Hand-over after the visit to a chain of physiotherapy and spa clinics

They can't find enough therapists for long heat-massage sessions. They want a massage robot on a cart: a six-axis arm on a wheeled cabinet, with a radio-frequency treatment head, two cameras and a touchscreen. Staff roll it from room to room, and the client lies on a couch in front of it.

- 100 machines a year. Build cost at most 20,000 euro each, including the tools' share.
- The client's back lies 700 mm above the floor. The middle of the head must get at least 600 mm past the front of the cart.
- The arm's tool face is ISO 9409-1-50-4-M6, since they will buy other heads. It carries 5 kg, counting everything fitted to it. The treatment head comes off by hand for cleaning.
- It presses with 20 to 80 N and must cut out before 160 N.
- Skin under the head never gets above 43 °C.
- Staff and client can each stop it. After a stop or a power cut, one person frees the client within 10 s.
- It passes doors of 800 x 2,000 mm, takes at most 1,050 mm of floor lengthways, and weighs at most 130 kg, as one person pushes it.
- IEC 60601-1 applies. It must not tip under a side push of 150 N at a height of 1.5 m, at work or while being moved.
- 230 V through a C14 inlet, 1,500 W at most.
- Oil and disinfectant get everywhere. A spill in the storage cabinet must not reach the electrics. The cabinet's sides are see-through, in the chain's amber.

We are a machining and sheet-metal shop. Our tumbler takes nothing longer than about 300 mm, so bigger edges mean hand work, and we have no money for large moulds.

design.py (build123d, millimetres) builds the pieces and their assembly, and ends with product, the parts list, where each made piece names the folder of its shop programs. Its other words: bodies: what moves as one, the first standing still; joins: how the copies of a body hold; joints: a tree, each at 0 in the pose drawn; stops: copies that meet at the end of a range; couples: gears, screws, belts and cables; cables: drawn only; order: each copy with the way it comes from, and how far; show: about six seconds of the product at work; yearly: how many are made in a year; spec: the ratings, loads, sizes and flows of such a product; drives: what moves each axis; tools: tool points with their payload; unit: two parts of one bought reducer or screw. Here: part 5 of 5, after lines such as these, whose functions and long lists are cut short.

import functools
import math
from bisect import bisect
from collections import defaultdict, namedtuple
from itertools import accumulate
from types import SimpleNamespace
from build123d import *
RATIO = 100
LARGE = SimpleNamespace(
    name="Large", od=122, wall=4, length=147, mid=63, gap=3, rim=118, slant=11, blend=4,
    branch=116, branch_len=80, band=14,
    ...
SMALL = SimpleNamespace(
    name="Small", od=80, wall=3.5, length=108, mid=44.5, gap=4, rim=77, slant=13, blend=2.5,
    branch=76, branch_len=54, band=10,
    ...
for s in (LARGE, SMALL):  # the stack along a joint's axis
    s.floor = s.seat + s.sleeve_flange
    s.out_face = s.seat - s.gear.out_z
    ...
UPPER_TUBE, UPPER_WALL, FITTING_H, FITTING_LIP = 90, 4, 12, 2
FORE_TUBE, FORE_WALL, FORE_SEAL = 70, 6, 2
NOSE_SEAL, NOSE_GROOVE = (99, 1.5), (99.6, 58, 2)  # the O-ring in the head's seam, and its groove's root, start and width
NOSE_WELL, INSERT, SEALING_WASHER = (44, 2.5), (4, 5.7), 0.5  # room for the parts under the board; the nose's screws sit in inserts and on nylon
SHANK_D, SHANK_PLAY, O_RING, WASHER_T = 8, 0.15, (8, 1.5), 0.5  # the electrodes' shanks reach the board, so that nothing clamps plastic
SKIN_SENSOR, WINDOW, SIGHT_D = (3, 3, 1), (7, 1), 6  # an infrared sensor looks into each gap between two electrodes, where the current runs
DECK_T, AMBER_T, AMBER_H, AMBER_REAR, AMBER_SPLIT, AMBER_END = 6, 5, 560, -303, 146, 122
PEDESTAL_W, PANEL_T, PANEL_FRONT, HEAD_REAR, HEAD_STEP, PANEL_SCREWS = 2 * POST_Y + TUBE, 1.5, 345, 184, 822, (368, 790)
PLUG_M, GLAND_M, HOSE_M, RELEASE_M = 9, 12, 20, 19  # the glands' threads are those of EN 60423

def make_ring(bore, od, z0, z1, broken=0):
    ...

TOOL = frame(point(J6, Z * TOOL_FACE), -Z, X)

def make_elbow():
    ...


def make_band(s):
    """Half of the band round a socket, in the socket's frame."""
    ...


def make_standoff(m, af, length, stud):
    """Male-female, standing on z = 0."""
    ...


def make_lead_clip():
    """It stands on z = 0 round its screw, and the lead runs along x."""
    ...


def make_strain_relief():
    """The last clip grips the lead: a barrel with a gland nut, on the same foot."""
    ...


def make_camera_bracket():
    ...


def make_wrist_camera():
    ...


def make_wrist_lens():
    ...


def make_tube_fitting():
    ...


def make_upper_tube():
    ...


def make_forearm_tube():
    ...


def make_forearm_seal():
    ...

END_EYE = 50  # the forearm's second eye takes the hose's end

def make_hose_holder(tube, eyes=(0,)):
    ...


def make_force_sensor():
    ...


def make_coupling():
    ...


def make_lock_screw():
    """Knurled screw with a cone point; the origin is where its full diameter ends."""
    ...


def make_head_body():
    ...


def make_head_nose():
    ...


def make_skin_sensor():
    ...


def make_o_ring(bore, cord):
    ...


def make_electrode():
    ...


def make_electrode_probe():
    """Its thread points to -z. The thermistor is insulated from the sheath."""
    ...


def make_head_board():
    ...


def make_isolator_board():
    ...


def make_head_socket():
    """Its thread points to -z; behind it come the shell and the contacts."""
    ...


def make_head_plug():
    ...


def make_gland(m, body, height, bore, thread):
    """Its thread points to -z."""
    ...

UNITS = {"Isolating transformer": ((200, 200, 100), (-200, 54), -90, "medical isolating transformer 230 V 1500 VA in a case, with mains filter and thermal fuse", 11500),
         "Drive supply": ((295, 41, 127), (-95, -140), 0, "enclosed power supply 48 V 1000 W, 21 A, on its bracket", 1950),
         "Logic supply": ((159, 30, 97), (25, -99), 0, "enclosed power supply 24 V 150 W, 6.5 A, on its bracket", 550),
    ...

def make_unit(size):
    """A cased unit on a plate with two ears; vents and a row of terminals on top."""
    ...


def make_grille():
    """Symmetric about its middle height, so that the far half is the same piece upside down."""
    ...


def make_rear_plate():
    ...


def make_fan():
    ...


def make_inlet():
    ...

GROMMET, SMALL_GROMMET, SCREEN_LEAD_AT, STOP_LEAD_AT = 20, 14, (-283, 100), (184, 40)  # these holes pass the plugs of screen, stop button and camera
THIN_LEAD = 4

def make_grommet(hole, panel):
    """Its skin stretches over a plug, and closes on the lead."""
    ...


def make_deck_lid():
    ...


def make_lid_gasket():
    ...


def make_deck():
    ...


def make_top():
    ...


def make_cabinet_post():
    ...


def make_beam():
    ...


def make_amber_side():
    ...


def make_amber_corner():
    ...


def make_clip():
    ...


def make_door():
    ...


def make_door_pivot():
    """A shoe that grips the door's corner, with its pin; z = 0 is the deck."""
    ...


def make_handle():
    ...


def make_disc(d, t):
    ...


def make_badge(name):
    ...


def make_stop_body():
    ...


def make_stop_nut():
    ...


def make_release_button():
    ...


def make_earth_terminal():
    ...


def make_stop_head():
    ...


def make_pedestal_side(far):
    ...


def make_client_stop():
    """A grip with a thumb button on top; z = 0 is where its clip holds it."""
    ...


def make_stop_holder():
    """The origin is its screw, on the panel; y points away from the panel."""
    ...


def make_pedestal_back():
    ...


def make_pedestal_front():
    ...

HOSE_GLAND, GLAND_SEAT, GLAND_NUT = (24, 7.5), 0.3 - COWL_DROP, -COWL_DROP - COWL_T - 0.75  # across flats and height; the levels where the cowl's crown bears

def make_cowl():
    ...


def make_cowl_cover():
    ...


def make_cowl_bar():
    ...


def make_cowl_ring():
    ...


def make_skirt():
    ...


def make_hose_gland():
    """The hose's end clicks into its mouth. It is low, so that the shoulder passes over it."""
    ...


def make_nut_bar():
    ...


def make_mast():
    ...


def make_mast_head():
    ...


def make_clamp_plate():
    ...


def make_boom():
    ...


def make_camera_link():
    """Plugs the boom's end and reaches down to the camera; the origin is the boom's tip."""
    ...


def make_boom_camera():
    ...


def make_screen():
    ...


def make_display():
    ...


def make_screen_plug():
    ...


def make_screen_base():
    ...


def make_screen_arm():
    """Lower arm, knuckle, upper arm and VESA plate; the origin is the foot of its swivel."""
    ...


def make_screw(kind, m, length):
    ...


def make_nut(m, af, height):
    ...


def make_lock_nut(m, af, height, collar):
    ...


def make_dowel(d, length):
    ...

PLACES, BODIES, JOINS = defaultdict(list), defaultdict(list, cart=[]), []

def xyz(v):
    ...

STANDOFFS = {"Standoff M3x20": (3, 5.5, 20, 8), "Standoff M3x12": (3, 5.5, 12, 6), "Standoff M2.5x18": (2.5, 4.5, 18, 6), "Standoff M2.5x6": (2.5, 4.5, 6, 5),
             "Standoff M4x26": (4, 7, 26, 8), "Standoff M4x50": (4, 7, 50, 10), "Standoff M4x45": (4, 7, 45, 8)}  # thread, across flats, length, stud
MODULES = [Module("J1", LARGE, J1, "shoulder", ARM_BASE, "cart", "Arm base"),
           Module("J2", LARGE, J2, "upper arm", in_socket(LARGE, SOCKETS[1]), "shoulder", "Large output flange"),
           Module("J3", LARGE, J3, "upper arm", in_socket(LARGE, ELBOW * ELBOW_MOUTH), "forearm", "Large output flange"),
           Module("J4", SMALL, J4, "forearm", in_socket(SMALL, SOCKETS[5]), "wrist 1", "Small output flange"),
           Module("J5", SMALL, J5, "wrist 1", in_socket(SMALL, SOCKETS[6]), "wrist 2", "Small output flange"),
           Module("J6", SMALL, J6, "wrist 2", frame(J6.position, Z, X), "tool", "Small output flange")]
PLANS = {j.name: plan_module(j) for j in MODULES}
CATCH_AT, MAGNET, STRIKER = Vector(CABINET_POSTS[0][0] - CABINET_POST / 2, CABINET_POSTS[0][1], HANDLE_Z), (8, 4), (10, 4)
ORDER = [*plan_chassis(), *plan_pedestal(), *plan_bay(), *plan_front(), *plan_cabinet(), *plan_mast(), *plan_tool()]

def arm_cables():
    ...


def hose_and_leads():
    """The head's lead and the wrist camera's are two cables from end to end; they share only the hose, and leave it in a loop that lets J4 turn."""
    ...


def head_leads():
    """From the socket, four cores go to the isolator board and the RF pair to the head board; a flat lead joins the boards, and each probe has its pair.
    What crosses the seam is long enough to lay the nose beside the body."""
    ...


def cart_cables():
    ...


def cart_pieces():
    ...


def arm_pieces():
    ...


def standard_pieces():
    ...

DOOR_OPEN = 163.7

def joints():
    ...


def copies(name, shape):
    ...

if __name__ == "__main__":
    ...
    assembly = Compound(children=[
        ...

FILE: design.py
        *copies("Earth terminal", make_earth_terminal()),  # Earth terminal
        *copies("Near pedestal side", make_pedestal_side(far=False)),  # Near pedestal side
        *copies("Far pedestal side", make_pedestal_side(far=True)),  # Far pedestal side
        *copies("Pedestal front", make_pedestal_front()),  # Pedestal front
        *copies("Lead gland", make_gland(GLAND_M, 15, 20, THIN_LEAD, 8)),  # Lead gland
        *copies("Lead gland nut", make_nut(GLAND_M, 17, 5)),  # Lead gland nut
        *copies("Stop holder", make_stop_holder()),  # Stop holder
        *copies("Client stop", make_client_stop()),  # Client stop
        *copies("Drive supply", make_unit(UNITS["Drive supply"][0])),  # Drive supply
        *copies("Logic supply", make_unit(UNITS["Logic supply"][0])),  # Logic supply
        *copies("Isolating transformer", make_unit(UNITS["Isolating transformer"][0])),  # Isolating transformer
        *copies("Therapy generator", make_unit(UNITS["Therapy generator"][0])),  # Therapy generator
        *copies("Safety unit", make_unit(UNITS["Safety unit"][0])),  # Safety unit
        *copies("Release battery", make_unit(UNITS["Release battery"][0])),  # Release battery
        *copies("Arm controller", make_unit(UNITS["Arm controller"][0])),  # Arm controller
        *copies("Computer", make_unit(UNITS["Computer"][0])),  # Computer
        *copies("Rear plate", make_rear_plate()),  # Rear plate
        *copies("Fan", make_fan()),  # Fan
        *copies("Lock nut M4", make_lock_nut(4, 7, 3.2, 5)),  # Lock nut M4
        *copies("Nut M5", make_nut(5, 8, 4.7)),  # Nut M5
        *copies("Grille", make_grille()),  # Grille
        *copies("Standoff M4x50", make_standoff(*STANDOFFS["Standoff M4x50"])),  # Standoff M4x50
        *copies("Skirt", make_skirt()),  # Skirt
        *copies("Mains inlet", make_inlet()),  # Mains inlet
        *copies("Dowel 6x24", make_dowel(6, 24)),  # Dowel 6x24
        *copies("Dowel 3x6", make_dowel(3, 6)),  # Dowel 3x6
        *copies("Dowel 3x8", make_dowel(3, 8)),  # Dowel 3x8
        *copies("Dowel 4x8", make_dowel(4, 8)),  # Dowel 4x8
        *copies("Dowel 4x10", make_dowel(4, 10)),  # Dowel 4x10
        *copies("Dowel 4x16", make_dowel(4, 16)),  # Dowel 4x16
        *copies("Dowel 4x20", make_dowel(4, 20)),  # Dowel 4x20
        *copies("Cowl", make_cowl()),  # Cowl
        *copies("Cowl ring", make_cowl_ring()),  # Cowl ring
        *copies("Cowl cover", make_cowl_cover()),  # Cowl cover
        *copies("Standoff M4x26", make_standoff(*STANDOFFS["Standoff M4x26"])),  # Standoff M4x26
        *copies("Standoff M4x45", make_standoff(*STANDOFFS["Standoff M4x45"])),  # Standoff M4x45
        *copies("Cowl bar", make_cowl_bar()),  # Cowl bar
        *copies("Hose gland", make_hose_gland()),  # Hose gland
        *copies("Hose gland nut", make_nut(HOSE_M, HOSE_GLAND[0], 5)),  # Hose gland nut
        *copies("Upper tube", make_upper_tube()),  # Upper tube
        *copies("Upper hose holder", make_hose_holder(UPPER_TUBE)),  # Upper hose holder
        *copies("Tube fitting", make_tube_fitting()),  # Tube fitting
        *copies("Cap badge", make_badge("Cap badge")),  # Cap badge
        *copies("Large band", make_band(LARGE)),  # Large band
        *copies("Forearm tube", make_forearm_tube()),  # Forearm tube
        *copies("Forearm hose holder", make_hose_holder(FORE_TUBE, (0, END_EYE))),  # Forearm hose holder
        *copies("Forearm seal", make_forearm_seal()),  # Forearm seal
        *copies("Elbow", make_elbow()),  # Elbow
        *copies("Small band", make_band(SMALL)),  # Small band
        *copies("Lead clip", make_lead_clip()),  # Lead clip

        *copies("Strain relief", make_strain_relief()),  # Strain relief
        *copies("Camera bracket", make_camera_bracket()),  # Camera bracket
        *copies("Wrist camera", make_wrist_camera()),  # Wrist camera
        *copies("Wrist camera lens", make_wrist_lens()),  # Wrist camera lens
        *copies("Pedestal back", make_pedestal_back()),  # Pedestal back
        *copies("Deck", make_deck()),  # Deck
        *copies("Grommet", make_grommet(GROMMET, DECK_T)),  # Grommet
        *copies("Cabinet post", make_cabinet_post()),  # Cabinet post
        *copies("Door", make_door()),  # Door
        *copies("Striker", make_disc(*STRIKER)),  # Striker
        *copies("Door pivot", make_door_pivot()),  # Door pivot
        *copies("Catch magnet", make_disc(*MAGNET)),  # Catch magnet
        *copies("Door handle", make_handle()),  # Door handle
        *copies("Deck lid", make_deck_lid()),  # Deck lid
        *copies("Lid gasket", make_lid_gasket()),  # Lid gasket
        *copies("Top", make_top()),  # Top
        *copies("Screen beam", make_beam()),  # Screen beam
        *copies("Stop button", make_stop_body()),  # Stop button
        *copies("Stop button head", make_stop_head()),  # Stop button head
        *copies("Stop button nut", make_stop_nut()),  # Stop button nut
        *copies("Release button", make_release_button()),  # Release button
        *copies("Release button nut", make_nut(RELEASE_M, 22, 3)),  # Release button nut
        *copies("Screen arm base", make_screen_base()),  # Screen arm base
        *copies("Screen arm", make_screen_arm()),  # Screen arm
        *copies("Screen", make_screen()),  # Screen
        *copies("Display", make_display()),  # Display
        *copies("Screen plug", make_screen_plug()),  # Screen plug
        *copies("Amber side", make_amber_side()),  # Amber side
        *copies("Amber corner", make_amber_corner()),  # Amber corner
        *copies("Panel clip", make_clip()),  # Panel clip
        *copies("Cabinet badge", make_badge("Cabinet badge")),  # Cabinet badge
        *copies("Mast head", make_mast_head()),  # Mast head
        *copies("Clamp plate", make_clamp_plate()),  # Clamp plate
        *copies("Boom", make_boom()),  # Boom
        *copies("Boom badge", make_badge("Boom badge")),  # Boom badge
        *copies("Mast", make_mast()),  # Mast
        *copies("Nut bar", make_nut_bar()),  # Nut bar
        *copies("Small grommet", make_grommet(SMALL_GROMMET, PANEL_T)),  # Small grommet
        *copies("Camera link", make_camera_link()),  # Camera link
        *copies("Nut M4", make_nut(4, 7, 3.2)),  # Nut M4
        *copies("Boom camera", make_boom_camera()),  # Boom camera
        *copies("Head nose", make_head_nose()),  # Head nose
        *copies("Head board", make_head_board()),  # Head board
        *copies("Skin sensor", make_skin_sensor()),  # Skin sensor
        *copies("Sensor window", make_disc(*WINDOW)),  # Sensor window
        *copies("Insert M3", make_ring(3, INSERT[0], -INSERT[1], 0)),  # Insert M3
        *copies("Nose O-ring", make_o_ring(*NOSE_SEAL)),  # Nose O-ring
        *copies("O-ring", make_o_ring(*O_RING)),  # O-ring
        *copies("Wave washer", make_ring(4.3, 9, 0, WASHER_T)),  # Wave washer
        *copies("Electrode probe", make_electrode_probe()),  # Electrode probe
        *copies("Isolator board", make_isolator_board()),  # Isolator board
        *copies("Sealing washer", make_ring(3.2, 7, 0, SEALING_WASHER)),  # Sealing washer
        *copies("Electrode", make_electrode()),  # Electrode
        *copies("Head body", make_head_body()),  # Head body
        *copies("Head socket", make_head_socket()),  # Head socket
        *copies("Head plug", make_head_plug()),  # Head plug
        *copies("Force sensor", make_force_sensor()),  # Force sensor
        *copies("Coupling", make_coupling()),  # Coupling
        *copies("Lock screw", make_lock_screw()),  # Lock screw
        *copies("Button screw M3x5", make_screw("Button", 3, 5)),  # Button screw M3x5
        *copies("Button screw M3x6", make_screw("Button", 3, 6)),  # Button screw M3x6
        *copies("Button screw M3x8", make_screw("Button", 3, 8)),  # Button screw M3x8
        *copies("Button screw M4x6", make_screw("Button", 4, 6)),  # Button screw M4x6
        *copies("Button screw M4x8", make_screw("Button", 4, 8)),  # Button screw M4x8
        *copies("Button screw M4x10", make_screw("Button", 4, 10)),  # Button screw M4x10
        *copies("Button screw M4x12", make_screw("Button", 4, 12)),  # Button screw M4x12
        *copies("Button screw M4x16", make_screw("Button", 4, 16)),  # Button screw M4x16
        *copies("Button screw M4x20", make_screw("Button", 4, 20)),  # Button screw M4x20
        *copies("Button screw M4x25", make_screw("Button", 4, 25)),  # Button screw M4x25
        *copies("Button screw M4x35", make_screw("Button", 4, 35)),  # Button screw M4x35
        *copies("Button screw M5x12", make_screw("Button", 5, 12)),  # Button screw M5x12
        *copies("Cap screw M2.5x6", make_screw("Cap", 2.5, 6)),  # Cap screw M2.5x6
        *copies("Cap screw M2.5x8", make_screw("Cap", 2.5, 8)),  # Cap screw M2.5x8
        *copies("Cap screw M2.5x14", make_screw("Cap", 2.5, 14)),  # Cap screw M2.5x14
        *copies("Cap screw M3x8", make_screw("Cap", 3, 8)),  # Cap screw M3x8
        *copies("Cap screw M3x12", make_screw("Cap", 3, 12)),  # Cap screw M3x12
        *copies("Cap screw M3x16", make_screw("Cap", 3, 16)),  # Cap screw M3x16
        *copies("Cap screw M3x20", make_screw("Cap", 3, 20)),  # Cap screw M3x20
        *copies("Low screw M3x40", make_screw("Low", 3, 40)),  # Low screw M3x40
        *copies("Cap screw M4x10", make_screw("Cap", 4, 10)),  # Cap screw M4x10
        *copies("Cap screw M4x20", make_screw("Cap", 4, 20)),  # Cap screw M4x20
        *copies("Cap screw M5x8", make_screw("Cap", 5, 8)),  # Cap screw M5x8
        *copies("Cap screw M5x10", make_screw("Cap", 5, 10)),  # Cap screw M5x10
        *copies("Cap screw M6x14", make_screw("Cap", 6, 14)),  # Cap screw M6x14
        *copies("Cap screw M6x55", make_screw("Cap", 6, 55)),  # Cap screw M6x55
        *copies("Cap screw M8x12", make_screw("Cap", 8, 12)),  # Cap screw M8x12
        *copies("Cap screw M8x16", make_screw("Cap", 8, 16)),  # Cap screw M8x16
        *copies("Cap screw M8x18", make_screw("Cap", 8, 18)),  # Cap screw M8x18
        *copies("Cap screw M8x22", make_screw("Cap", 8, 22)),  # Cap screw M8x22
        *copies("Sunk screw M3x8", make_screw("Sunk", 3, 8)),  # Sunk screw M3x8
        *copies("Sunk screw M4x10", make_screw("Sunk", 4, 10)),  # Sunk screw M4x10
        *copies("Sunk screw M4x12", make_screw("Sunk", 4, 12)),  # Sunk screw M4x12
        *copies("Sunk screw M5x16", make_screw("Sunk", 5, 16)),  # Sunk screw M5x16
        *copies("Sunk screw M6x20", make_screw("Sunk", 6, 20)),  # Sunk screw M6x20
    ])

product = {
    "name": "Cart-mounted massage robot",
    "yearly": 100,
    "pieces": arm_pieces() | cart_pieces() | standard_pieces(),
    "bodies": dict(BODIES),
    # Every screw in the arm, the castors and the mast is set with medium threadlocker, which no join names
    # The gears' dowels, encoder rings, cable tubes and their bearings sit on a retainer that lets go with heat, and the door's shoes grip by a bonded pad: "glue"
    "joins": JOINS,
    # The ranges are the arm's own. On this cart the controller keeps J1 and J2 clear of mast and cowl, and the shoulder off the hose's foot (J1 to +25).
    # Nothing else does: if it fails, the arm can crush someone against the mast, so J1 to J3 still need fixed stops
    "joints": joints(),
    "stops": [{"joint": "door", "at": 0, "between": ["Striker-1", "Catch magnet-1"]}, {"joint": "door", "at": DOOR_OPEN, "between": ["Door-1", "Amber side-2"]}],
    # The flexspline stands with the housing, so the rotor makes one turn more than the gear's ratio. At J1 and J2 the housing is what moves.
    "couples": [{"follows": j.name + " rotor", "drive": j.name, "ratio": (RATIO + 1) * (-1 if j.name in ("J1", "J2") else 1),
                 "between": [PLANS[j.name].gear[2], PLANS[j.name].gear[1]], "unit": True} for j in MODULES],
    # Motor torque x 101 x the gear's efficiency (0.7 large, 0.6 small) just reaches the gear's limits.
    "drives": [{"joint": j.name, "by": PLANS[j.name].motor, "rated": j.s.rated, "peak": j.s.peak, "speed": j.s.speed, "brake": True} for j in MODULES],
    "tools": [{"on": "Tool flange-1", "at": xyz(TOOL.position), "payload_kg": 5}],
    # Supply rails
    #   230 V, 8 A: C14 inlet with switch and two fuses -> isolating transformer (1500 VA) -> drive supply, logic supply, therapy generator.
    #     Earth goes to a stud of its own in the base plate, and from three more studs to rear plate, grilles, deck, lid and pedestal, which carries arm and mast.
    #   48 V for the motors, 21 A, capped by the controller at 900 W: drive supply -> contactor and brake chopper of the safety unit -> harness, from drive board to drive board, J1 to J6.
    #     To J3 it has three 0.75 mm2 cores and contacts a pole; J3's board feeds the wrist through a 10 A fuse, by two 0.5 mm2 cores and contacts a pole.
    #   48 V for control, 2 A, fused: drive supply -> both channels of the safety relay -> a core of its own in the harness, beside the CAN pair.
    #     It alone feeds the brakes, the gate drivers and the logic: without it the brakes close and no bridge switches, whatever the motors feed back.
    #   24 V, 6.5 A: logic supply -> computer, safety relay, both fans, and the release battery, whose buffered output keeps the arm controller alive;
    #     screen and cameras hang on the computer.
    #   5 V, 0.2 A: therapy generator -> isolator board, which makes a floating 3.3 V for the head board.
    # Loads
    #   Motors: each on the three-phase bridge of its own drive board, by three phase wires (large 12 A, 18 A peak; small 2 A, 5 A peak).
    #   Brakes: each on the brake switch of its drive board, by a red and a black wire; a clamp of 33 V lets them close quickly.
    #   Encoders: each reader on the serial input of its drive board, by its flat tail. The force sensor hangs on the inner sockets of J6's board, and ends the CAN line.
    #   Head: therapy generator -> a lead of its own with three screened pairs (RF, 5 V, RS-485), in the hose, through a clip and a strain relief -> head plug.
    #     The RF pair goes to the head board's poles, 4 from all other copper. Eight infrared sensors read the skin between the electrodes, and eight probes
    #     the electrodes' tips, each on its own input. The head board sends them 16 times a second, with a checksum, through the isolator board. The generator
    #     runs only while these come, all between 10 and 41.5 C, and while the head is pressed on and travels; at 200 W the skin gains 0.5 K before it is off.
    #   Wrist camera: a USB lead of its own, in the hose, to the computer.
    #   Stop button and the client's stop: two NC contacts each, in series, into the safety relay. It disables the therapy generator at once and has the drives
    #     stop and brake; 0.3 s later it cuts both 48 V rails. The controller trips it too, if the force sensor or the motors' currents give over 140 N at the head.
    #   Release button: while it is held after a stop or without mains, the release relay puts the battery on both 48 V rails (some 5 A), and all six drives
    #     draw the head back along its axis, 150 at 30 a second. No brake opens until its drive holds the joint, and all close when the button is let go,
    #     so that the arm is never limp and the head stays where it was lifted to. The generator stays off.
    # Each lead ends in a keyed plug and is tied down beside it. Most plugs and the ties aren't drawn: such a lead ends at its socket
    "cables": arm_cables() + hose_and_leads() + head_leads() + cart_cables(),
    # Service: a joint comes off at its bands, a board from under its cap, the arm at four bolts once the cowl is slid off,
    # and the bay's units through the door and the deck's lid. The skirt hides nothing that wears, and comes off only after arm and cabinet.
    "order": ORDER,
    "show": [{"move": {"J2": 35, "J3": 35, "J4": -70}, "seconds": 1.5},
             {"move": {"J1": 12, "J5": 6, "J6": 90}, "seconds": 1},
             {"move": {"J1": -12, "J5": -6, "J6": -90}, "seconds": 1.4},
             {"move": {"J1": 0, "J2": 45, "J3": 9, "J4": -54, "J5": 0, "J6": 0}, "seconds": 1},
             {"move": {"J2": 0, "J3": 0, "J4": 0}, "seconds": 1.5}],
    "spec": {"grams": 129000, "volts": 230, "watts": 1500},
}
